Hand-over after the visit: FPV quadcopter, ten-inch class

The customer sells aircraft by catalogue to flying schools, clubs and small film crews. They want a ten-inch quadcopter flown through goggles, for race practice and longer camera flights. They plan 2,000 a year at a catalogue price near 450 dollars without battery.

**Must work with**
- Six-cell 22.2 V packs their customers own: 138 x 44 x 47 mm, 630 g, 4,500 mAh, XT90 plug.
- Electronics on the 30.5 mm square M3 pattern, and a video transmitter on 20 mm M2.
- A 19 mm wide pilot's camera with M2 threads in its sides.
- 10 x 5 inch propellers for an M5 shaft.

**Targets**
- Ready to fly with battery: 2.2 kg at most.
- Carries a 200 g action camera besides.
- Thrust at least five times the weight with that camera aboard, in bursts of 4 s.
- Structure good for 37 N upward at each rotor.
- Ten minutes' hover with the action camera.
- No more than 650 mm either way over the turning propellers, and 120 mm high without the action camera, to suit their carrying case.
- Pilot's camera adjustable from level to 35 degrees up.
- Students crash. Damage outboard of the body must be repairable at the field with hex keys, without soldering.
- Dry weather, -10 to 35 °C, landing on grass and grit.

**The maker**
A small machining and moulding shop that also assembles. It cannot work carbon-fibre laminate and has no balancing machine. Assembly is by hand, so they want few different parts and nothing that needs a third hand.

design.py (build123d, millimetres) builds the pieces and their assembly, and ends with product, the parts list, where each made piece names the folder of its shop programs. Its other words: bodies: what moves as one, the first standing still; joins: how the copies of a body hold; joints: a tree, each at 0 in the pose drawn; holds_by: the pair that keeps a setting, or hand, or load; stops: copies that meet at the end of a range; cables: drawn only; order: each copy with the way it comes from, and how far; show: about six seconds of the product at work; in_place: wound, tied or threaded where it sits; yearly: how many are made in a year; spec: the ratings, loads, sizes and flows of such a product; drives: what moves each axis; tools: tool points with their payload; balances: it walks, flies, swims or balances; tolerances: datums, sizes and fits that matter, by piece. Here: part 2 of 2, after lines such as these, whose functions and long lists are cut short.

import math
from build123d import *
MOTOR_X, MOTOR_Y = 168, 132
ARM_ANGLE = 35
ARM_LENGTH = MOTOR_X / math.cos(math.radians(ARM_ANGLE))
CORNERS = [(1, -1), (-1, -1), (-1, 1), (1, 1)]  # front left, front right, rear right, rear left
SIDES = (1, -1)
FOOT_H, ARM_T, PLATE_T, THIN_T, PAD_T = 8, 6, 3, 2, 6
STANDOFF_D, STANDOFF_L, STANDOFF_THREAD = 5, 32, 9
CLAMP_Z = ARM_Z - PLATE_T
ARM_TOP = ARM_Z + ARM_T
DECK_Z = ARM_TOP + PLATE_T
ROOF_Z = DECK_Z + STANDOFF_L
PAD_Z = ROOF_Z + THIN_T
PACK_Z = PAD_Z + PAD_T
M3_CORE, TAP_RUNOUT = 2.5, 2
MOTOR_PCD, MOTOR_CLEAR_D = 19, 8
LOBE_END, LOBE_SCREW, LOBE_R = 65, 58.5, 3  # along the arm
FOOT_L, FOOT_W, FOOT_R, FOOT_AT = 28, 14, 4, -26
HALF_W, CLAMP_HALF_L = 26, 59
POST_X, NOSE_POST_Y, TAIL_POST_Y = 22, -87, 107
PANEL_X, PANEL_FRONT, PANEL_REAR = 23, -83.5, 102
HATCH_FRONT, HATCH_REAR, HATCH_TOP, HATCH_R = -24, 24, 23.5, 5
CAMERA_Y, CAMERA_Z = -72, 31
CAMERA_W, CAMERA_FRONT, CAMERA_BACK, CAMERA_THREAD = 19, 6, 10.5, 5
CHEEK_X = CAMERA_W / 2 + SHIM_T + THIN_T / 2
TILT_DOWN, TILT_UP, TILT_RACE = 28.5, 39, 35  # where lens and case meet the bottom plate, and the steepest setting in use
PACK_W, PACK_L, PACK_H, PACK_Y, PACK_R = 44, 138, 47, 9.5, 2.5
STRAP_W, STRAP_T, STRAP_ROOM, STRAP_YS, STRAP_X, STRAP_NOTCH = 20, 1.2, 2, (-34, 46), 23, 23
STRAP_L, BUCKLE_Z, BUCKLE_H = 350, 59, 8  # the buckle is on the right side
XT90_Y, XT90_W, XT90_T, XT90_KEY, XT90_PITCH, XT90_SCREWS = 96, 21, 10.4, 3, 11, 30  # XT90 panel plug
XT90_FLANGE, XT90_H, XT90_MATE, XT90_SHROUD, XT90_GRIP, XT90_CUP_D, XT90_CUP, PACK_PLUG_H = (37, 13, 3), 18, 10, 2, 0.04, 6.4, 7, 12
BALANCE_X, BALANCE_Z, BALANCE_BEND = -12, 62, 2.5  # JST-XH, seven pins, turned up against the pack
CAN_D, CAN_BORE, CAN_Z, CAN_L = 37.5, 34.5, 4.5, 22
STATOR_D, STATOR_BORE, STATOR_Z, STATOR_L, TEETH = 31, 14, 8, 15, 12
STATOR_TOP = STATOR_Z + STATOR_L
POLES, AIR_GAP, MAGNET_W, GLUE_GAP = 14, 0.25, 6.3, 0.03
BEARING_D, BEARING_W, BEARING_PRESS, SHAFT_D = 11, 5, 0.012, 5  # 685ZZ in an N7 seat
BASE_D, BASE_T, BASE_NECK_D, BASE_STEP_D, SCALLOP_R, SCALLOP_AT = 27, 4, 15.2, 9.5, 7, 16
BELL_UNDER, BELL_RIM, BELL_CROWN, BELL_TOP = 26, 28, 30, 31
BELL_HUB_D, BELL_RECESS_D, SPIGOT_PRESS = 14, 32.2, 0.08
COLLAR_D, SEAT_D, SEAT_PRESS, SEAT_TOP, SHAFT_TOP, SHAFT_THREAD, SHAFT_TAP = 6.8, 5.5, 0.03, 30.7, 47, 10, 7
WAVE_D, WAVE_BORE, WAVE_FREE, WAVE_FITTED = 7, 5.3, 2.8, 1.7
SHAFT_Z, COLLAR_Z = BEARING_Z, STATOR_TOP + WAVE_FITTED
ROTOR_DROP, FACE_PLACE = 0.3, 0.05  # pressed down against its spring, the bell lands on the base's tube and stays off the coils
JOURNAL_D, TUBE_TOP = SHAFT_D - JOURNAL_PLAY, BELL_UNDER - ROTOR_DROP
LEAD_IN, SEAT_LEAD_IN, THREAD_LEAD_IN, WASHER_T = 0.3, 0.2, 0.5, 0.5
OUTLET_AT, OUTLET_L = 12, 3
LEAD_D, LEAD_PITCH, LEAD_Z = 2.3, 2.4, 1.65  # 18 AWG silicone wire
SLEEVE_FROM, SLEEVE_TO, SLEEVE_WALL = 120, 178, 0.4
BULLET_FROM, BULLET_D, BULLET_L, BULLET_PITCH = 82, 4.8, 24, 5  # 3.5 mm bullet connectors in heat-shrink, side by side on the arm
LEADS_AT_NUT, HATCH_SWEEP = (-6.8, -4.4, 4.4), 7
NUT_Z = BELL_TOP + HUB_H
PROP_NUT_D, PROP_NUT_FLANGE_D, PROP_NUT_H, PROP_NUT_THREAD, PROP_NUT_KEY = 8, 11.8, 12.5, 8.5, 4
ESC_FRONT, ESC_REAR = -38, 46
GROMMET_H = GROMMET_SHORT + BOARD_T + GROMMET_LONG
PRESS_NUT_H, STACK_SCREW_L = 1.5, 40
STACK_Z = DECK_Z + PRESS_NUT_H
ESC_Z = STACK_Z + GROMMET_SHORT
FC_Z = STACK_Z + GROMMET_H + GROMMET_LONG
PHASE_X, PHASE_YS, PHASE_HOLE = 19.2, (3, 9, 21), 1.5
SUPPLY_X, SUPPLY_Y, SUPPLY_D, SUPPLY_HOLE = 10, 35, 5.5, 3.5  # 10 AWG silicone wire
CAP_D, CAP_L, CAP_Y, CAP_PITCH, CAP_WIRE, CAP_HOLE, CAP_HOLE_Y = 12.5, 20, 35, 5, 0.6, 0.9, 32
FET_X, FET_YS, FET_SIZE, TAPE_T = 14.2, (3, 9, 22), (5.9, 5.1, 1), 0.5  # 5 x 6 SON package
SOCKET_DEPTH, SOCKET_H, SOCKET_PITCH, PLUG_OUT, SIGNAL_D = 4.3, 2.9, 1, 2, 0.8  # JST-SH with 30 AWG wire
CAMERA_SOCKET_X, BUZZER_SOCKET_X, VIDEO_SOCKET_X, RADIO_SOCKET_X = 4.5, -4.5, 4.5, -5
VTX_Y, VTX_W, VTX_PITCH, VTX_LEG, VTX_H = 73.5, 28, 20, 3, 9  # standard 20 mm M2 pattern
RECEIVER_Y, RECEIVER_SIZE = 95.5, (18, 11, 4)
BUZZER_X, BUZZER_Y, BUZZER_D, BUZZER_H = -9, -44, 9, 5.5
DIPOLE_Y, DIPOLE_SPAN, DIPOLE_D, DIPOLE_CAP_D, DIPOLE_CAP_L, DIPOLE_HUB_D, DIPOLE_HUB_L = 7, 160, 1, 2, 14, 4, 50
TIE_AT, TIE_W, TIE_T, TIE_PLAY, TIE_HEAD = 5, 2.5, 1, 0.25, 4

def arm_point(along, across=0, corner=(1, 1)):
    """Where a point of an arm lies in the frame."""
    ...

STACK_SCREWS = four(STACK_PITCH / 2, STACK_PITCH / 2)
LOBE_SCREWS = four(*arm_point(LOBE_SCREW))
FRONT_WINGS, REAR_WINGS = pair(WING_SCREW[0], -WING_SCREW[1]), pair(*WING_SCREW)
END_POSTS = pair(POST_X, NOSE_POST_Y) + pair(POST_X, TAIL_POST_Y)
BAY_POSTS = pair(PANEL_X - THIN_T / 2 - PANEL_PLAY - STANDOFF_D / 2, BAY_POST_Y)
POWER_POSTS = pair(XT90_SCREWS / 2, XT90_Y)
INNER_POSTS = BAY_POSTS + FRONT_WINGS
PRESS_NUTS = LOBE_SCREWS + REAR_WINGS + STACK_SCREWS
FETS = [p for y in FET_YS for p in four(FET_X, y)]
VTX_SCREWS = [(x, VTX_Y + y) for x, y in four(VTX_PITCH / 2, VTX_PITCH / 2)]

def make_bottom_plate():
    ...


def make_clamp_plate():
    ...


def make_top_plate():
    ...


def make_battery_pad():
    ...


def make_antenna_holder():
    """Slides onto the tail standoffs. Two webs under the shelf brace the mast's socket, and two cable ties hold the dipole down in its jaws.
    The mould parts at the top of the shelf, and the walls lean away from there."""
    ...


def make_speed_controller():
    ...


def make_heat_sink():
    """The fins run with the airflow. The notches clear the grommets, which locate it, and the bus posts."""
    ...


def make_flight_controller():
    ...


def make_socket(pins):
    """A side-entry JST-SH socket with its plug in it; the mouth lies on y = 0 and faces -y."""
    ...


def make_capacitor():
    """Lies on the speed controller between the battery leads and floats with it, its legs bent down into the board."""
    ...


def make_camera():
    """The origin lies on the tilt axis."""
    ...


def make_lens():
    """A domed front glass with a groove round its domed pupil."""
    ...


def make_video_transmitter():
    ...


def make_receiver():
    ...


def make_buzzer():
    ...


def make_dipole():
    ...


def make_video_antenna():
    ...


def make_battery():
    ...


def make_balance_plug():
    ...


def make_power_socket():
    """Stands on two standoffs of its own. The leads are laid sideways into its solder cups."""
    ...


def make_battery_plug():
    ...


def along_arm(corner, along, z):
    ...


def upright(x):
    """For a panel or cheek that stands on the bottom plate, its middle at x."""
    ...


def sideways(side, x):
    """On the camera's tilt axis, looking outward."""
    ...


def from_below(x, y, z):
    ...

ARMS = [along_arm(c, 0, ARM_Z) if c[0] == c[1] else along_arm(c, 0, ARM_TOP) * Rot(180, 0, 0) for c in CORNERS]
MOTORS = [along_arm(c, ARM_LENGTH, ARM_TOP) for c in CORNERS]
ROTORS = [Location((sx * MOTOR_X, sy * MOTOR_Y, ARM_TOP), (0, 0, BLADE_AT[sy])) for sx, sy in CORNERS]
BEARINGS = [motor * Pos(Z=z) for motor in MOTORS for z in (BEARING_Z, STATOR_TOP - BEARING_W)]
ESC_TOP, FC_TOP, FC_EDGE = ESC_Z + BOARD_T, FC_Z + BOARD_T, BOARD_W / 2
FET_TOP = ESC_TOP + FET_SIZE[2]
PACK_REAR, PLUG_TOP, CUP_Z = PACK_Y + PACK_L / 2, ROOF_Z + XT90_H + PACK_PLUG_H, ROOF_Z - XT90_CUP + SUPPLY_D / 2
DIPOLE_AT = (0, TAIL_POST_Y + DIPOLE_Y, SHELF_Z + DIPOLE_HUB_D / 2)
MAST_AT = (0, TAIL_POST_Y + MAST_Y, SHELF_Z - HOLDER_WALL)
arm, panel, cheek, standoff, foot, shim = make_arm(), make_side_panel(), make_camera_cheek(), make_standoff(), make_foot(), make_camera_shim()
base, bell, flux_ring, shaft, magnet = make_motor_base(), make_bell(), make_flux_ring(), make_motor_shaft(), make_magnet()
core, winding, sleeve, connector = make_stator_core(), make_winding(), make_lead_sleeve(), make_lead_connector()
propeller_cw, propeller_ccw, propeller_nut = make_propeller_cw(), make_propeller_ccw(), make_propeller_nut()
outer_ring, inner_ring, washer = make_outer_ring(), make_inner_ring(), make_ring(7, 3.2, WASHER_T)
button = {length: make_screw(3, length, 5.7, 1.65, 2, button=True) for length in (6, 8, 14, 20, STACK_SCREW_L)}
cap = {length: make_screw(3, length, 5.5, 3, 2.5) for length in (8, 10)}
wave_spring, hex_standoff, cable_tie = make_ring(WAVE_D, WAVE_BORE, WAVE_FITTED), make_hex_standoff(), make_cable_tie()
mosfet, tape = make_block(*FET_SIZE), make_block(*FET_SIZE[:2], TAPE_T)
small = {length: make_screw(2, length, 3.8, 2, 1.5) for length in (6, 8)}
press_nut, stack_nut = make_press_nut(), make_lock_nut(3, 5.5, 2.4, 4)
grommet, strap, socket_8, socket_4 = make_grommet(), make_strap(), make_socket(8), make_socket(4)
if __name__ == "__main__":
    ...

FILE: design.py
    assembly = Compound(children=[
        Location((0, 0, ARM_TOP)) * make_bottom_plate(),  # Bottom plate-1
        Location((0, 0, CLAMP_Z)) * make_clamp_plate(),  # Clamp plate-1
        Location((0, 0, ROOF_Z)) * make_top_plate(),  # Top plate-1
        *[place * arm for place in ARMS],  # Arm
        *[along_arm(c, ARM_LENGTH + FOOT_AT, 0) * foot for c in CORNERS],  # Foot
        *[upright(side * PANEL_X) * panel for side in SIDES],  # Side panel
        *[upright(side * CHEEK_X) * cheek for side in SIDES],  # Camera cheek
        *[Location((x, y, DECK_Z)) * standoff for x, y in END_POSTS + BAY_POSTS],  # Standoff
        *[Location((x, y, DECK_Z)) * hex_standoff for x, y in FRONT_WINGS + POWER_POSTS],  # Hex standoff
        *[Location((x, y, DECK_Z)) * press_nut for x, y in PRESS_NUTS],  # Press nut
        *[from_below(x, y, CLAMP_Z) * button[14] for x, y in LOBE_SCREWS + REAR_WINGS],  # Arm screw
        *[from_below(x, y, CLAMP_Z) * button[20] for x, y in FRONT_WINGS],  # Long arm screw
        *[from_below(x, y, CLAMP_Z) * button[STACK_SCREW_L] for x, y in STACK_SCREWS],  # Stack screw
        *[from_below(x, y, ARM_TOP) * button[8] for x, y in END_POSTS + BAY_POSTS + POWER_POSTS],  # Plate screw
        *[Location((x, y, PAD_Z)) * button[8] for x, y in INNER_POSTS],  # Plate screw
        *[Location((x, y, PAD_Z)) * cap[8] for x, y in END_POSTS],  # Top screw
        *[motor * base for motor in MOTORS],  # Motor base
        *[motor * core for motor in MOTORS],  # Stator core
        *[motor * winding for motor in MOTORS],  # Stator winding
        *[place * outer_ring for place in BEARINGS],  # Bearing outer ring
        *[place * inner_ring for place in BEARINGS],  # Bearing inner ring
        *[motor * spot * from_below(0, 0, -ARM_T) * cap[10] for motor in MOTORS for spot in PolarLocations(MOTOR_PCD / 2, 4, 45)],  # Motor screw
        *[rotor * shaft for rotor in ROTORS],  # Motor shaft
        *[rotor * Rot(Z=180 * k) * bell for k, rotor in enumerate(ROTORS)],  # Bell
        *[rotor * flux_ring for rotor in ROTORS],  # Flux ring
        *[rotor * spot * magnet for rotor in ROTORS for spot in PolarLocations(0, POLES // 2)],  # Magnet
        *[rotor * spot * magnet for rotor in ROTORS for spot in PolarLocations(0, POLES // 2, 360 / POLES)],  # Reversed magnet
        *[rotor * Pos(Z=STATOR_TOP) * wave_spring for rotor in ROTORS],  # Wave spring
        *[rotor * Pos(Z=SHAFT_Z - WASHER_T) * washer for rotor in ROTORS],  # Shaft washer
        *[rotor * from_below(0, 0, SHAFT_Z - WASHER_T) * button[6] for rotor in ROTORS],  # Shaft screw
        *[rotor * Pos(Z=BELL_TOP) * propeller_cw for rotor in ROTORS[0::2]],  # Propeller CW
        *[rotor * Pos(Z=BELL_TOP) * propeller_ccw for rotor in ROTORS[1::2]],  # Propeller CCW
        *[rotor * Pos(Z=NUT_Z) * propeller_nut for rotor in ROTORS],  # Propeller nut
        *[along_arm(c, 0, ARM_TOP) * sleeve for c in CORNERS],  # Lead sleeve
        *[along_arm(c, BULLET_FROM, ARM_TOP) * Pos(Y=k * BULLET_PITCH) * connector for c in CORNERS for k in (-1, 0, 1)],  # Lead connector
        Location((0, 0, ESC_Z)) * make_speed_controller(),  # Speed controller-1
        Location((0, 0, FC_Z)) * make_flight_controller(),  # Flight controller-1
        *[Location((x, y, STACK_Z)) * grommet for x, y in STACK_SCREWS],  # Grommet
        *[from_below(x, y, STACK_Z + 2 * GROMMET_H) * grommet for x, y in STACK_SCREWS],  # Grommet
        *[Location((x, y, STACK_Z + 2 * GROMMET_H)) * stack_nut for x, y in STACK_SCREWS],  # Stack nut
        Location((0, 0, ESC_TOP)) * make_capacitor(),  # Capacitor-1
        *[Location((x, y, ESC_TOP)) * mosfet for x, y in FETS],  # MOSFET
        *[Location((x, y, FET_TOP)) * tape for x, y in FETS],  # Thermal pad
        Location((0, 0, FET_TOP + TAPE_T)) * make_heat_sink(),  # Heat sink-1
        Location((0, ESC_FRONT, ESC_TOP)) * socket_8,  # Harness socket-1
        Location((0, -FC_EDGE, FC_Z), (0, 180, 0)) * socket_8,  # Harness socket-2
        *[Location((x, -FC_EDGE, FC_TOP)) * socket_4 for x in (CAMERA_SOCKET_X, BUZZER_SOCKET_X)],  # Device socket
        Location((RADIO_SOCKET_X, FC_EDGE, FC_TOP), (0, 0, 180)) * socket_4,  # Device socket-3
        Location((VIDEO_SOCKET_X, FC_EDGE, FC_TOP), (0, 0, 180)) * make_socket(5),  # Video socket-1
        Location((0, CAMERA_Y, CAMERA_Z)) * make_camera(),  # Camera-1
        Location((0, CAMERA_Y, CAMERA_Z)) * make_lens(),  # Camera lens-1
        *[sideways(side, CAMERA_W / 2) * shim for side in SIDES],  # Camera shim
        *[sideways(side, CHEEK_X + THIN_T / 2) * small[6] for side in SIDES],  # Camera screw
        Location((0, VTX_Y, DECK_Z)) * make_video_transmitter(),  # Video transmitter-1
        *[from_below(x, y, ARM_TOP) * small[8] for x, y in VTX_SCREWS],  # Transmitter screw
        Location((0, RECEIVER_Y, DECK_Z)) * make_receiver(),  # Receiver-1
        Location((BUZZER_X, BUZZER_Y, DECK_Z)) * make_buzzer(),  # Buzzer-1
        Location((0, TAIL_POST_Y, DECK_Z)) * make_antenna_holder(),  # Antenna holder-1
        Location(DIPOLE_AT) * make_dipole(),  # Dipole antenna-1
        *[Location(DIPOLE_AT) * Pos(X=side * TIE_AT) * cable_tie for side in SIDES],  # Cable tie
        Location(MAST_AT) * make_video_antenna(),  # Video antenna-1
        Location((0, XT90_Y, ROOF_Z)) * make_power_socket(),  # Power socket-1
        *[Location((x, y, ROOF_Z + XT90_FLANGE[2])) * button[8] for x, y in POWER_POSTS],  # Socket screw
        Location((0, 0, PAD_Z)) * make_battery_pad(),  # Battery pad-1
        Location((0, PACK_Y, PACK_Z)) * make_battery(),  # Battery-1
        Location((0, XT90_Y, ROOF_Z + XT90_H)) * make_battery_plug(),  # Battery plug-1
        Location((BALANCE_X, PACK_REAR, BALANCE_Z)) * make_balance_plug(),  # Balance plug-1
        *[Location((0, y, 0)) * strap for y in STRAP_YS],  # Strap
    ])


# ================================================================ product
def copies(name, count, first=1):
    return [f"{name}-{n}" for n in range(first, first + count)]


def made(material, finish, name):
    return {"folder": name.lower().replace(" ", "_"), "material": material, "finish": finish}


def thread(d, pitch, start, end, male=False):
    return {"male": male, "d": d, "pitch": pitch, "from": start, "to": end}


def cable(d, finish, *points):
    """Each point is a place and a direction on the frame, or a body with its place and direction."""
    return {"d": d, "finish": finish, "through": [[*(p if len(p) == 3 else ("frame", *p))] for p in points]}


def ribbon(colours, *points):
    """The wires of one plug, side by side along x."""
    shifts = [(k - (len(colours) - 1) / 2) * SOCKET_PITCH for k in range(len(colours))]
    return [cable(SIGNAL_D, f"{colour} rubber", *[(*body, (x + shift, y, z), way) for *body, (x, y, z), way in points]) for colour, shift in zip(colours, shifts)]


def phase_leads(corner):
    """From the winding's outlet through the sleeve to the connectors, and from there past the lobe's nut and in at the side hatch."""
    sx, sy = corner
    a = math.radians(ARM_ANGLE)
    inward = (-sx * math.cos(a), -sy * math.sin(a), 0)
    arm_z, bullet_z, lobe_z, pad_z = ARM_TOP + LEAD_Z, ARM_TOP + BULLET_D / 2, DECK_Z + LEAD_Z, ESC_TOP + LEAD_D / 2
    leads = []
    for k, beside_nut, pad_y in zip((-1, 0, 1), LEADS_AT_NUT, PHASE_YS):
        across, bullet = k * LEAD_PITCH, k * BULLET_PITCH
        outer = [(ARM_LENGTH - OUTLET_AT - OUTLET_L / 2, across, arm_z), (SLEEVE_TO, across, arm_z), (SLEEVE_FROM, across, arm_z),
                 (BULLET_FROM + BULLET_L, bullet, bullet_z)]
        run = [(BULLET_FROM, bullet, bullet_z), (LOBE_END, beside_nut, lobe_z), (LOBE_SCREW - 4, beside_nut, lobe_z)]
        leads.append(cable(LEAD_D, "black rubber", *[((*arm_point(along, off, corner), z), inward) for along, off, z in outer]))
        hatch = (sx * (HALF_W + 2), sy * (pad_y + HATCH_SWEEP * (1 - pad_y / HATCH_REAR)), pad_z - 0.5)
        leads.append(cable(LEAD_D, "black rubber", *[((*arm_point(along, off, corner), z), inward) for along, off, z in run],
                           (hatch, (-sx, -sy * 1.2 * (1 - pad_y / 30), 0.15)), ((sx * PHASE_X, sy * pad_y, pad_z), (-sx, -sy * 0.3 * (1 - pad_y / HATCH_REAR), 0))))
    return leads


ROTOR_NAMES = ["front left rotor", "front right rotor", "rear right rotor", "rear left rotor"]
PROPELLERS = ["Propeller CW-1", "Propeller CCW-1", "Propeller CW-2", "Propeller CCW-2"]
SPIN = [-1, 1, -1, 1]
FORE, AFT, RISE, FALL = (0, -1, 0), (0, 1, 0), (0, 0, 1), (0, 0, -1)
LAMINATE = "phenolic laminate"
CARBON, BLACK = "#262626 plastic", "black plastic"
ANODISED = "#1e1e1e paint"  # black anodising
STATOR = "wound stator 3115, 12 slots, 900 rpm/V, 48 milliohm, 22.2 V 1100 W brushless motor"
CAMERA = "FPV camera 19 mm micro with brass M2 inserts, 5 V 0.6 W"
PACK = "lithium polymer battery 6S 22.2 V 4500 mAh 60C, with XT90 lead and balance plug"
MAGNET = {"material": "neodymium", "finish": "nickel", "grams": 1.05}
POST_THREADS = [thread(3, 0.5, [0, 0, 0], [0, 0, STANDOFF_THREAD]), thread(3, 0.5, [0, 0, STANDOFF_L], [0, 0, STANDOFF_L - STANDOFF_THREAD])]


def magnets(k):
    return [copy for name in ("Magnet", "Reversed magnet") for copy in copies(name, POLES // 2, POLES // 2 * k + 1)]


def motor_steps(k):
    """Each magnet slides up between two claws. Once the glue has set, the rotor is spun and balanced to G6.3 with putty in the skirt under the magnets"""
    n = k + 1
    lower, upper = 2 * k + 1, 2 * k + 2
    rotor = [{"put": [f"Bell-{n}"]}, {"put": [f"Motor shaft-{n}"], "from": FALL, "travel": 30}, {"put": [f"Flux ring-{n}"], "from": FALL, "travel": 30},
             {"put": magnets(k), "from": FALL, "travel": 25}, {"put": [f"Wave spring-{n}"], "from": FALL, "travel": 25}]
    motor = [{"put": [f"Motor base-{n}"]},
             {"put": [f"Bearing outer ring-{lower}", f"Bearing inner ring-{lower}"], "from": FALL, "travel": 12},
             {"put": [f"Bearing outer ring-{upper}", f"Bearing inner ring-{upper}"], "from": RISE, "travel": 10},
             {"put": [f"Stator core-{n}", f"Stator winding-{n}"], "from": RISE, "travel": 30},
             {"put": [f"@rotor {n}"], "from": RISE, "travel": 30},
             {"put": [f"Shaft washer-{n}"], "from": FALL, "travel": 10}, {"put": [f"Shaft screw-{n}"], "from": FALL, "travel": 15}]
    return [{"group": f"rotor {n}", "steps": rotor}, {"group": f"motor {n}", "steps": motor}, {"put": [f"@motor {n}"], "from": RISE, "travel": 20}]


def put(names, way, travel):
    return {"put": names, "from": way, "travel": travel}


product = {
    "name": "Ten-inch FPV quadcopter",
    "yearly": 2000,
    "balances": True,
    "pieces": {
        "Arm": made("aluminium 7075-T6", ANODISED, "Arm"),
        "Bottom plate": made("aluminium 6061-T6", ANODISED, "Bottom plate"),
        **{name: made(LAMINATE, CARBON, name) for name in ("Clamp plate", "Top plate", "Side panel", "Camera cheek")},
        "Foot": made("rubber EPDM", "#303030 rubber", "Foot"),
        "Battery pad": made("foam", "#303030 rubber", "Battery pad"),
        "Camera shim": made("rubber EPDM", "black rubber", "Camera shim"),
        "Antenna holder": made("TPU", BLACK, "Antenna holder"),
        "Standoff": {**made("aluminium 6061-T6", ANODISED, "Standoff"), "threads": POST_THREADS},
        "Heat sink": made("aluminium 6063-T6", "#0a6c9c paint", "Heat sink"),
        "Motor base": made("aluminium 6061-T6", ANODISED, "Motor base"),
        "Bell": made("aluminium 7075-T6", ANODISED, "Bell"),
        "Flux ring": made("mild steel S235", "#242424 paint", "Flux ring"),
        "Motor shaft": made("stainless steel 420", "stainless steel", "Motor shaft"),
        "Propeller CW": made("PA6-GF30", "#404040 plastic", "Propeller CW"),
        "Propeller CCW": made("PA6-GF30", "#404040 plastic", "Propeller CCW"),
        "Speed controller": made("FR4", "#0a6c9c plastic", "Speed controller"),
        "Flight controller": made("FR4", "#0a6c9c plastic", "Flight controller"),
        "Stator core": {"bought": STATOR, "material": "electrical steel", "finish": "#1c7a2c paint", "grams": 36},
        "Stator winding": {"bought": STATOR, "material": "copper", "finish": "copper", "grams": 24},
        "Magnet": {"bought": "arc magnet N52SH, 15 x 6.3 x 1.5, north pole inward", **MAGNET},
        "Reversed magnet": {"bought": "arc magnet N52SH, 15 x 6.3 x 1.5, south pole inward", **MAGNET},
        "Bearing outer ring": {"bought": "BEARING 685"},
        "Bearing inner ring": {"bought": "BEARING 685"},
        "Wave spring": {"bought": f"three-turn wave spring {WAVE_D} x {WAVE_BORE}, {WAVE_FREE} free, 15 N at {WAVE_FITTED}", "material": "spring steel", "finish": "stainless steel", "grams": 0.1},
        "Shaft washer": {"bought": "ISO7089 M3"},
        "Shaft screw": {"bought": "ISO7380 M3x6"},
        "Motor screw": {"bought": "ISO4762 M3x10", "finish": "blackened steel"},
        "Propeller nut": {"bought": "flanged propeller nut M5 with a socket for a 4 mm hex key and a nylon patch in the thread", "material": "steel", "finish": "#707070 paint", "grams": 3.7,
                          "threads": [thread(5, 0.8, [0, 0, 0], [0, 0, PROP_NUT_THREAD])]},
        "Hex standoff": {"bought": "hexagon spacer M3 x 32, 5 across flats, tapped at both ends", "material": "aluminium", "finish": ANODISED, "grams": 1.5, "threads": POST_THREADS},
        "Press nut": {"bought": "CLINCH M3", "finish": "blackened steel"},
        "Arm screw": {"bought": "ISO7380 M3x14", "finish": "blackened steel"},
        "Long arm screw": {"bought": "ISO7380 M3x20", "finish": "blackened steel"},
        "Stack screw": {"bought": "button head stack screw M3 x 40, threaded to the head", "material": "steel", "finish": "blackened steel", "grams": 2,
                        "threads": [thread(3, 0.5, [0, 0, 0], [0, 0, -STACK_SCREW_L], male=True)]},
        "Plate screw": {"bought": "ISO7380 M3x8", "finish": "blackened steel"},
        "Top screw": {"bought": "ISO4762 M3x8", "finish": "blackened steel"},
        "Stack nut": {"bought": "ISO10511 M3"},
        "Camera screw": {"bought": "ISO4762 M2x6", "finish": "blackened steel"},
        "Transmitter screw": {"bought": "ISO4762 M2x8", "finish": "blackened steel"},
        "Socket screw": {"bought": "ISO7380 M3x8", "finish": "blackened steel"},
        "Grommet": {"bought": "damping grommet M3 for a 4 mm hole", "material": "silicone", "finish": "#d01818 rubber", "grams": 0.25},
        "Lead sleeve": {"bought": "flat braided sleeve 8 mm, with double-sided tape", "material": "fabric", "finish": "#202020 plastic", "grams": 0.6},
        "Lead connector": {"bought": "3.5 mm bullet connector, both halves in heat-shrink, 40 A, 60 A in bursts", "material": "copper", "finish": BLACK, "grams": 2},
        "Capacitor": {"bought": "low-ESR electrolytic capacitor 1000 uF 35 V, 12.5 x 20", "material": "aluminium", "finish": BLACK, "grams": 4},
        "MOSFET": {"bought": "MOSFET chip CSD18509Q5B, 40 V, 1.2 milliohm, 5 x 6 SON", "material": "bakelite", "finish": BLACK, "grams": 0.1},
        "Thermal pad": {"bought": "self-adhesive thermal pad 6 x 5 x 0.5, insulating, 1.5 W/mK", "material": "acrylic", "finish": "light grey plastic", "grams": 0.03},
        "Harness socket": {"bought": "JST-SH connector, 8 pins, with plug", "material": "PA6", "finish": "white plastic", "grams": 0.3},
        "Device socket": {"bought": "JST-SH connector, 4 pins, with plug", "material": "PA6", "finish": "white plastic", "grams": 0.2},
        "Video socket": {"bought": "JST-SH connector, 5 pins, with plug", "material": "PA6", "finish": "white plastic", "grams": 0.2},
        "Camera": {"bought": CAMERA, "material": "ABS", "finish": BLACK, "grams": 8,
                   "threads": [thread(2, 0.4, [side * CAMERA_W / 2, 0, 0], [side * (CAMERA_W / 2 - CAMERA_THREAD), 0, 0]) for side in SIDES]},
        "Camera lens": {"bought": CAMERA, "material": "glass", "finish": "#50567a plastic", "grams": 1},
        "Video transmitter": {"bought": "video transmitter 5.8 GHz with heat sink, 9 V 5 W", "material": "aluminium", "finish": ANODISED, "grams": 12,
                              "threads": [thread(2, 0.4, [x, y - VTX_Y, 0], [x, y - VTX_Y, VTX_LEG + 3]) for x, y in VTX_SCREWS]},
        "Receiver": {"bought": "radio receiver 915 MHz, 5 V 0.5 W, self-adhesive", "material": "PVC", "finish": BLACK, "grams": 1.5},
        "Buzzer": {"bought": "active buzzer 5 V 0.15 W, 9 x 5.5", "material": "ABS", "finish": BLACK, "grams": 1},
        "Dipole antenna": {"bought": "T dipole antenna 915 MHz with U.FL lead", "material": "PVC", "finish": BLACK, "grams": 4},
        "Cable tie": {"bought": "cable tie 2.5 x 100, cut short", "material": "PA6", "finish": BLACK, "grams": 0.1},
        "Video antenna": {"bought": "circular antenna 5.8 GHz with MMCX lead", "material": "PC", "finish": BLACK, "grams": 5},
        "Power socket": {"bought": "XT90 panel connector, 90 A, 180 A in bursts", "material": "PA6", "finish": BLACK, "grams": 11},
        "Battery": {"bought": PACK, "material": "PVC", "finish": "#282828 plastic", "grams": 630},
        "Balance plug": {"bought": PACK, "material": "PA6", "finish": "white plastic", "grams": 1},
        "Battery plug": {"bought": "XT90 cable connector, 90 A, 180 A in bursts", "material": "PA6", "finish": BLACK, "grams": 8},
        "Strap": {"bought": f"hook-and-loop battery strap {STRAP_W} x {STRAP_L} with buckle", "material": "fabric", "finish": "#161616 plastic", "grams": 9},
    },
    # The flux ring's seat stays tight in frost, and four faces set the gap under the bell's hub
    "tolerances": {
        "Bell": {"features": [{"at": [0, (CAN_BORE + SPIGOT_PRESS) / 2, COLLAR_Z], "size": "h7"}]},
        "Flux ring": {"features": [{"at": [0, CAN_BORE / 2, COLLAR_Z], "size": "H7"}]},
        "Motor base": {"features": [{"at": [0, (a + b) / 4, z], "place": FACE_PLACE} for a, b, z in ((BEARING_D, STATOR_BORE, TUBE_TOP), (BASE_STEP_D, BEARING_D, STATOR_Z))]},
        "Motor shaft": {"features": [{"at": [0, (a + b) / 4, z], "place": FACE_PLACE} for a, b, z in ((M3_CORE, JOURNAL_D, SHAFT_Z), (SEAT_D, COLLAR_D, BELL_UNDER))]},
    },
    "bodies": {
        "frame": ["Bottom plate-1"],
        **{name: [f"{piece}-{k + 1}" for piece in ("Motor shaft", "Bell", "Flux ring", "Wave spring", "Shaft washer", "Shaft screw", "Propeller nut")]
           + [PROPELLERS[k]] + magnets(k) + copies("Bearing inner ring", 2, 2 * k + 1) for k, name in enumerate(ROTOR_NAMES)},
        "camera": ["Camera-1", "Camera lens-1", *copies("Camera screw", 2)],
    },
    "joins": [
        *[[nut, "Bottom plate-1", "press"] for nut in copies("Press nut", len(PRESS_NUTS))],
        *[[f"{a}-{n}", f"{b}-{n}", how] for n in range(1, 5) for a, b, how in
          (("Foot", "Arm", "glue"), ("Lead sleeve", "Arm", "glue"), ("Stator core", "Motor base", "glue"), ("Motor shaft", "Bell", "press"), ("Flux ring", "Bell", "press"))],
        # The connectors are held by double-sided tape, like the sleeves, and the feet have an adhesive back
        *[[f"Lead connector-{n + 1}", f"Arm-{n // 3 + 1}", "glue"] for n in range(12)],
        # The outer rings go in with retaining compound, up to the step. The inner rings slide on the shaft, so that the wave spring can load their balls
        *[[f"Bearing outer ring-{n + 1}", f"Motor base-{n // 2 + 1}", "press"] for n in range(8)],
        # Thread locker on the screws that turn with their piece; motor, arm and standoff screws have it too
        *[[f"Shaft screw-{n}", f"Motor shaft-{n}", "glue"] for n in range(1, 5)],
        *[[f"Camera screw-{n}", "Camera-1", "glue"] for n in (1, 2)],
        *[[name, f"Flux ring-{k + 1}", "glue"] for k in range(4) for name in magnets(k)],
        *[[f"Camera shim-{n}", f"Camera cheek-{n}", "glue"] for n in (1, 2)],
        *[[name, "Speed controller-1", "solder"] for name in ("Capacitor-1", "Harness socket-1", *copies("MOSFET", len(FETS)))],
        *[[f"Thermal pad-{n}", other, "glue"] for n in range(1, len(FETS) + 1) for other in (f"MOSFET-{n}", "Heat sink-1")],
        *[[name, "Flight controller-1", "solder"] for name in ("Harness socket-2", *copies("Device socket", 3), "Video socket-1")],
        *[[name, "Bottom plate-1", "glue"] for name in ("Receiver-1", "Buzzer-1")],  # foam tape
        *[["Antenna holder-1", post, "press"] for post in copies("Standoff", 2, 3)],
        ["Dipole antenna-1", "Antenna holder-1", "clamp"], ["Video antenna-1", "Antenna holder-1", "press"],
        *[[tie, held, "tie"] for tie in copies("Cable tie", 2) for held in ("Dipole antenna-1", "Antenna holder-1")],
        ["Battery pad-1", "Top plate-1", "glue"], ["Balance plug-1", "Battery-1", "solder"],
        ["Battery plug-1", "Power socket-1", "press"],  # pushed in by hand and held by its sprung contacts
        # The straps are drawn tight through their buckles and closed by hook and loop
        *[[strap_copy, held, "tie"] for strap_copy in copies("Strap", 2) for held in ("Battery-1", "Top plate-1")],
    ],
    "joints": [
        *[{"name": name, "type": "hinge", "on": "frame", "moves": name, "at": [sx * MOTOR_X, sy * MOTOR_Y, ARM_TOP + STATOR_Z + STATOR_L / 2], "axis": RISE}
          for name, (sx, sy) in zip(ROTOR_NAMES, CORNERS)],
        {"name": "camera tilt", "type": "hinge", "on": "frame", "moves": "camera", "at": [0, CAMERA_Y, CAMERA_Z], "axis": [-1, 0, 0],
         "range": [-TILT_DOWN, TILT_UP], "holds_by": ["Camera shim-1", "Camera-1"]},
    ],
    "stops": [{"joint": "camera tilt", "at": at, "between": ["Camera-1", "Bottom plate-1"]} for at in (-TILT_DOWN, TILT_UP)],
    # Direct drive at 0.0106 N m/A: 33 A rated, 53 A peak, 13,200 rpm under load
    "drives": [{"joint": name, "by": [f"Stator core-{k + 1}", f"Flux ring-{k + 1}"], "rated": 0.35, "peak": 0.56, "speed": 79200} for k, name in enumerate(ROTOR_NAMES)],
    "tools": [{"on": "Top plate-1", "at": [0, STRAP_YS[0], PACK_Z + PACK_H], "payload_kg": 0.2}],  # an action camera, on the battery under the front strap

    # Battery rail: six cells, 22.2 V (25.2 V full), 270 A; XT90 and 10 AWG leads to the speed controller, with its capacitor and surge diode.
    # A bridge draws its motor's current times its duty: 11 A for all four in hover, 78 A at the drives' rating (33 A at 13.2 V), 164 A at their peak (53 A at 17.2 V).
    # The plug bears 90 A and bursts of 180 A. The flight controller reads the summed shunts, counts the charge, and after 5 s above 90 A throttles back to that.
    # The pack has no fuse or cut-out, which would drop the aircraft: the flight controller measures its voltage and sounds the buzzer.
    # Each motor: one three-phase bridge of the speed controller (40 V, 1.2 milliohm MOSFETs under a heat sink), by three 18 AWG leads with bullet connectors. Its own shunt and amplifier show its
    # processor the current in each pulse: it ends the pulse at 55 A, whatever the speed, and stops a stalled rotor. The duty is capped at 17.2 V on the motor, or 13,200 rpm.
    # A motor has no encoder or brake: the bridge senses the idle phase and brakes electrically.
    # Harness, 8 wires: battery rail (0.3 A, behind a 1 A fuse), two for ground, the current signal and four throttle signals, between the two boards.
    # 5 V rail, 3 A, from the flight controller: camera (0.12 A), receiver (0.1 A), buzzer (0.03 A).
    # 3.3 V rail, 0.6 A, from the 5 V rail or from USB, each through its own diode: processor, gyro, barometer and log memory.
    # 9 V rail, 2.5 A, from the flight controller: video transmitter (0.55 A). Its plug has five pins, the last one empty; those of the 5 V rail have four.
    # Stop: the transmitter's arming switch and the link failsafe cut all four bridges; pulling the XT90 plug isolates the aircraft.
    "cables": [
        *[lead for corner in CORNERS for lead in phase_leads(corner)],
        *[cable(SUPPLY_D, finish, ((side * SUPPLY_X, SUPPLY_Y, ESC_TOP + SUPPLY_D / 2), (0, 1, 0.2)), ((side * SUPPLY_X, VTX_Y - VTX_W / 2, (ESC_TOP + CUP_Z) / 2 + 3), (0, 1, 0.55)),
                ((side * XT90_PITCH / 2, XT90_Y - XT90_CUP_D / 2, CUP_Z), AFT))
          for side, finish in zip(SIDES, ("red rubber", "black rubber"))],
        *[cable(SUPPLY_D, finish, ((side * XT90_PITCH / 2, XT90_Y, PLUG_TOP), RISE), ((side * XT90_PITCH / 2, PACK_REAR, PLUG_TOP + XT90_Y - PACK_REAR), FORE))
          for side, finish in zip(SIDES, ("red rubber", "black rubber"))],
        *ribbon(["red", "black", "black", "yellow"] + ["white"] * 4, ((0, ESC_FRONT - PLUG_OUT, ESC_TOP + SOCKET_H / 2), FORE), ((0, ESC_FRONT - PLUG_OUT - 4, (ESC_TOP + FC_Z) / 2), RISE),
                ((0, ESC_FRONT - PLUG_OUT, FC_Z - SOCKET_H / 2), AFT), ((0, -FC_EDGE - PLUG_OUT, FC_Z - SOCKET_H / 2), AFT)),
        *ribbon(["red", "black", "yellow", "blue"], ((CAMERA_SOCKET_X, -FC_EDGE - PLUG_OUT, FC_TOP + SOCKET_H / 2), FORE), ((CAMERA_SOCKET_X + 5, -42, FC_TOP + 9.5), FORE),
                ("camera", (CAMERA_SOCKET_X, CAMERA_Y + CAMERA_BACK, CAMERA_Z + 5), FORE)),
        *ribbon(["red", "black"], ((BUZZER_SOCKET_X - 1, -FC_EDGE - PLUG_OUT, FC_TOP + SOCKET_H / 2), FORE), ((BUZZER_X + 2.5, BUZZER_Y, DECK_Z + BUZZER_H), FALL)),
        *ribbon(["green", "yellow", "black", "red"], ((VIDEO_SOCKET_X + SOCKET_PITCH / 2, FC_EDGE + PLUG_OUT, FC_TOP + SOCKET_H / 2), AFT), ((3, CAP_Y + CAP_L, ESC_TOP + CAP_D + 3), (0, 1, -0.1)),
                ((3, VTX_Y - 6, DECK_Z + VTX_H), FALL)),
        *ribbon(["yellow", "white", "black", "red"], ((RADIO_SOCKET_X, FC_EDGE + PLUG_OUT, FC_TOP + SOCKET_H / 2), AFT), ((-2, CAP_Y + CAP_L, ESC_TOP + CAP_D + 4), AFT),
                ((0, 80, FC_TOP - 1), (0, 1, -0.4)), ((0, RECEIVER_Y - 4, DECK_Z + RECEIVER_SIZE[2]), FALL)),
        cable(1.2, "black plastic", ((0, RECEIVER_Y + 3, DECK_Z + RECEIVER_SIZE[2]), RISE), ((0, TAIL_POST_Y - 1, DIPOLE_AT[2]), AFT), ((0, DIPOLE_AT[1] - DIPOLE_HUB_D / 2, DIPOLE_AT[2]), AFT)),
        cable(1.4, "black plastic", ((10, VTX_Y + VTX_W / 2, DECK_Z + 5.5), AFT), ((8, TAIL_POST_Y - 5, DECK_Z + 5.5), (-0.5, 1, -0.1)), ((0, MAST_AT[1] - 5, DECK_Z + 3), AFT), (MAST_AT, RISE)),
    ],
    "order": [
        {"put": ["Bottom plate-1"]},
        put(copies("Press nut", len(PRESS_NUTS)), RISE, 10),
        # The clamp plate hangs on the slack stack screws, and each arm slides in until its fork meets its screw and its root its neighbours
        {"group": "clamp", "steps": [{"put": ["Clamp plate-1"]}, put(copies("Stack screw", 4), FALL, 45)]}, put(["@clamp"], FALL, 45),
        *[put([name], (sx, 0, 0), 45) for name, (sx, _) in zip(copies("Arm", 4), CORNERS)],
        put(copies("Arm screw", 6), FALL, 20),
        # A driver holds each screw up through the plate, and the standoff is spun onto it
        put(copies("Long arm screw", 2), FALL, 25), put(copies("Plate screw", 8), FALL, 20),
        put(copies("Standoff", 6) + copies("Hex standoff", 4), RISE, 15),
        put(copies("Lead sleeve", 4), RISE, 10),
        *[step for k in range(4) for step in motor_steps(k)],
        put(copies("Motor screw", 16), FALL, 15), put(copies("Foot", 4), FALL, 10),
        {"group": "speed controller", "steps": [{"put": ["Speed controller-1"]}, put(["Harness socket-1", "Capacitor-1", *copies("MOSFET", len(FETS))], RISE, 15),
                                                put(copies("Grommet", 4), RISE, 15), put(copies("Thermal pad", len(FETS)), RISE, 10), put(["Heat sink-1"], RISE, 15)]},
        put(["@speed controller"], RISE, 40),
        put(["Video transmitter-1", "Receiver-1", "Buzzer-1"], RISE, 40), put(copies("Transmitter screw", 4), FALL, 20),
        # Motor and battery leads are soldered with the socket in place, while all pads and cups lie open. Then the motors are plugged in
        put(["Power socket-1"], RISE, 15), put(copies("Socket screw", 2), RISE, 20),
        *[put([f"Lead connector-{n}" for n in range(first, 13, 3)], RISE, 15) for first in (1, 2, 3)],  # one to each arm at a time
        {"group": "flight controller", "steps": [{"put": ["Flight controller-1"]}, put(["Harness socket-2"], FALL, 10), put([*copies("Device socket", 3), "Video socket-1"], RISE, 10),
                                                 put(copies("Grommet", 4, 5), FALL, 15)]},
        put(["@flight controller"], RISE, 30), put(copies("Stack nut", 4), RISE, 15),
        put(["Antenna holder-1"], RISE, 40), put(["Dipole antenna-1"], RISE, 30), {"put": copies("Cable tie", 2), "in_place": "tied"}, put(["Video antenna-1"], RISE, 30),
        {"group": "camera cage", "steps": [{"put": ["Camera-1", "Camera lens-1"]}] + [
            put([f"{name}-{n}"], (side, 0, 0), 12) for n, side in enumerate(SIDES, 1) for name in ("Camera shim", "Camera cheek", "Camera screw")]},
        put(["@camera cage"], RISE, 40), put(copies("Side panel", 2), RISE, 40),
        put(["Top plate-1"], RISE, 40), put(copies("Top screw", 4) + copies("Plate screw", 4, 9), RISE, 15), put(["Battery pad-1"], RISE, 30),
        put(PROPELLERS, RISE, 20), put(copies("Propeller nut", 4), RISE, 12),
        put(["Battery-1", "Balance plug-1"], RISE, 40), {"put": copies("Strap", 2), "in_place": "threaded"}, put(["Battery plug-1"], RISE, 15),
    ],
    "show": [
        {"move": {"camera tilt": TILT_RACE}, "seconds": 1},
        {"move": {name: spin * 360 for name, spin in zip(ROTOR_NAMES, SPIN)}, "seconds": 1.5},
        {"move": {name: spin * 2520 for name, spin in zip(ROTOR_NAMES, SPIN)}, "seconds": 3, "steady": True},
        {"move": {"camera tilt": 0}, "seconds": 0.8},
    ],
    "spec": {
        "grams": 1670,
        "volts": 22.2,
        "mates": [["Bottom plate-1", "holes 30.5"], ["Motor shaft-1", "M5"]],
        "loads": [{"on": name, "newtons": 37, "way": RISE} for name in copies("Bell", 4)],
    },
}
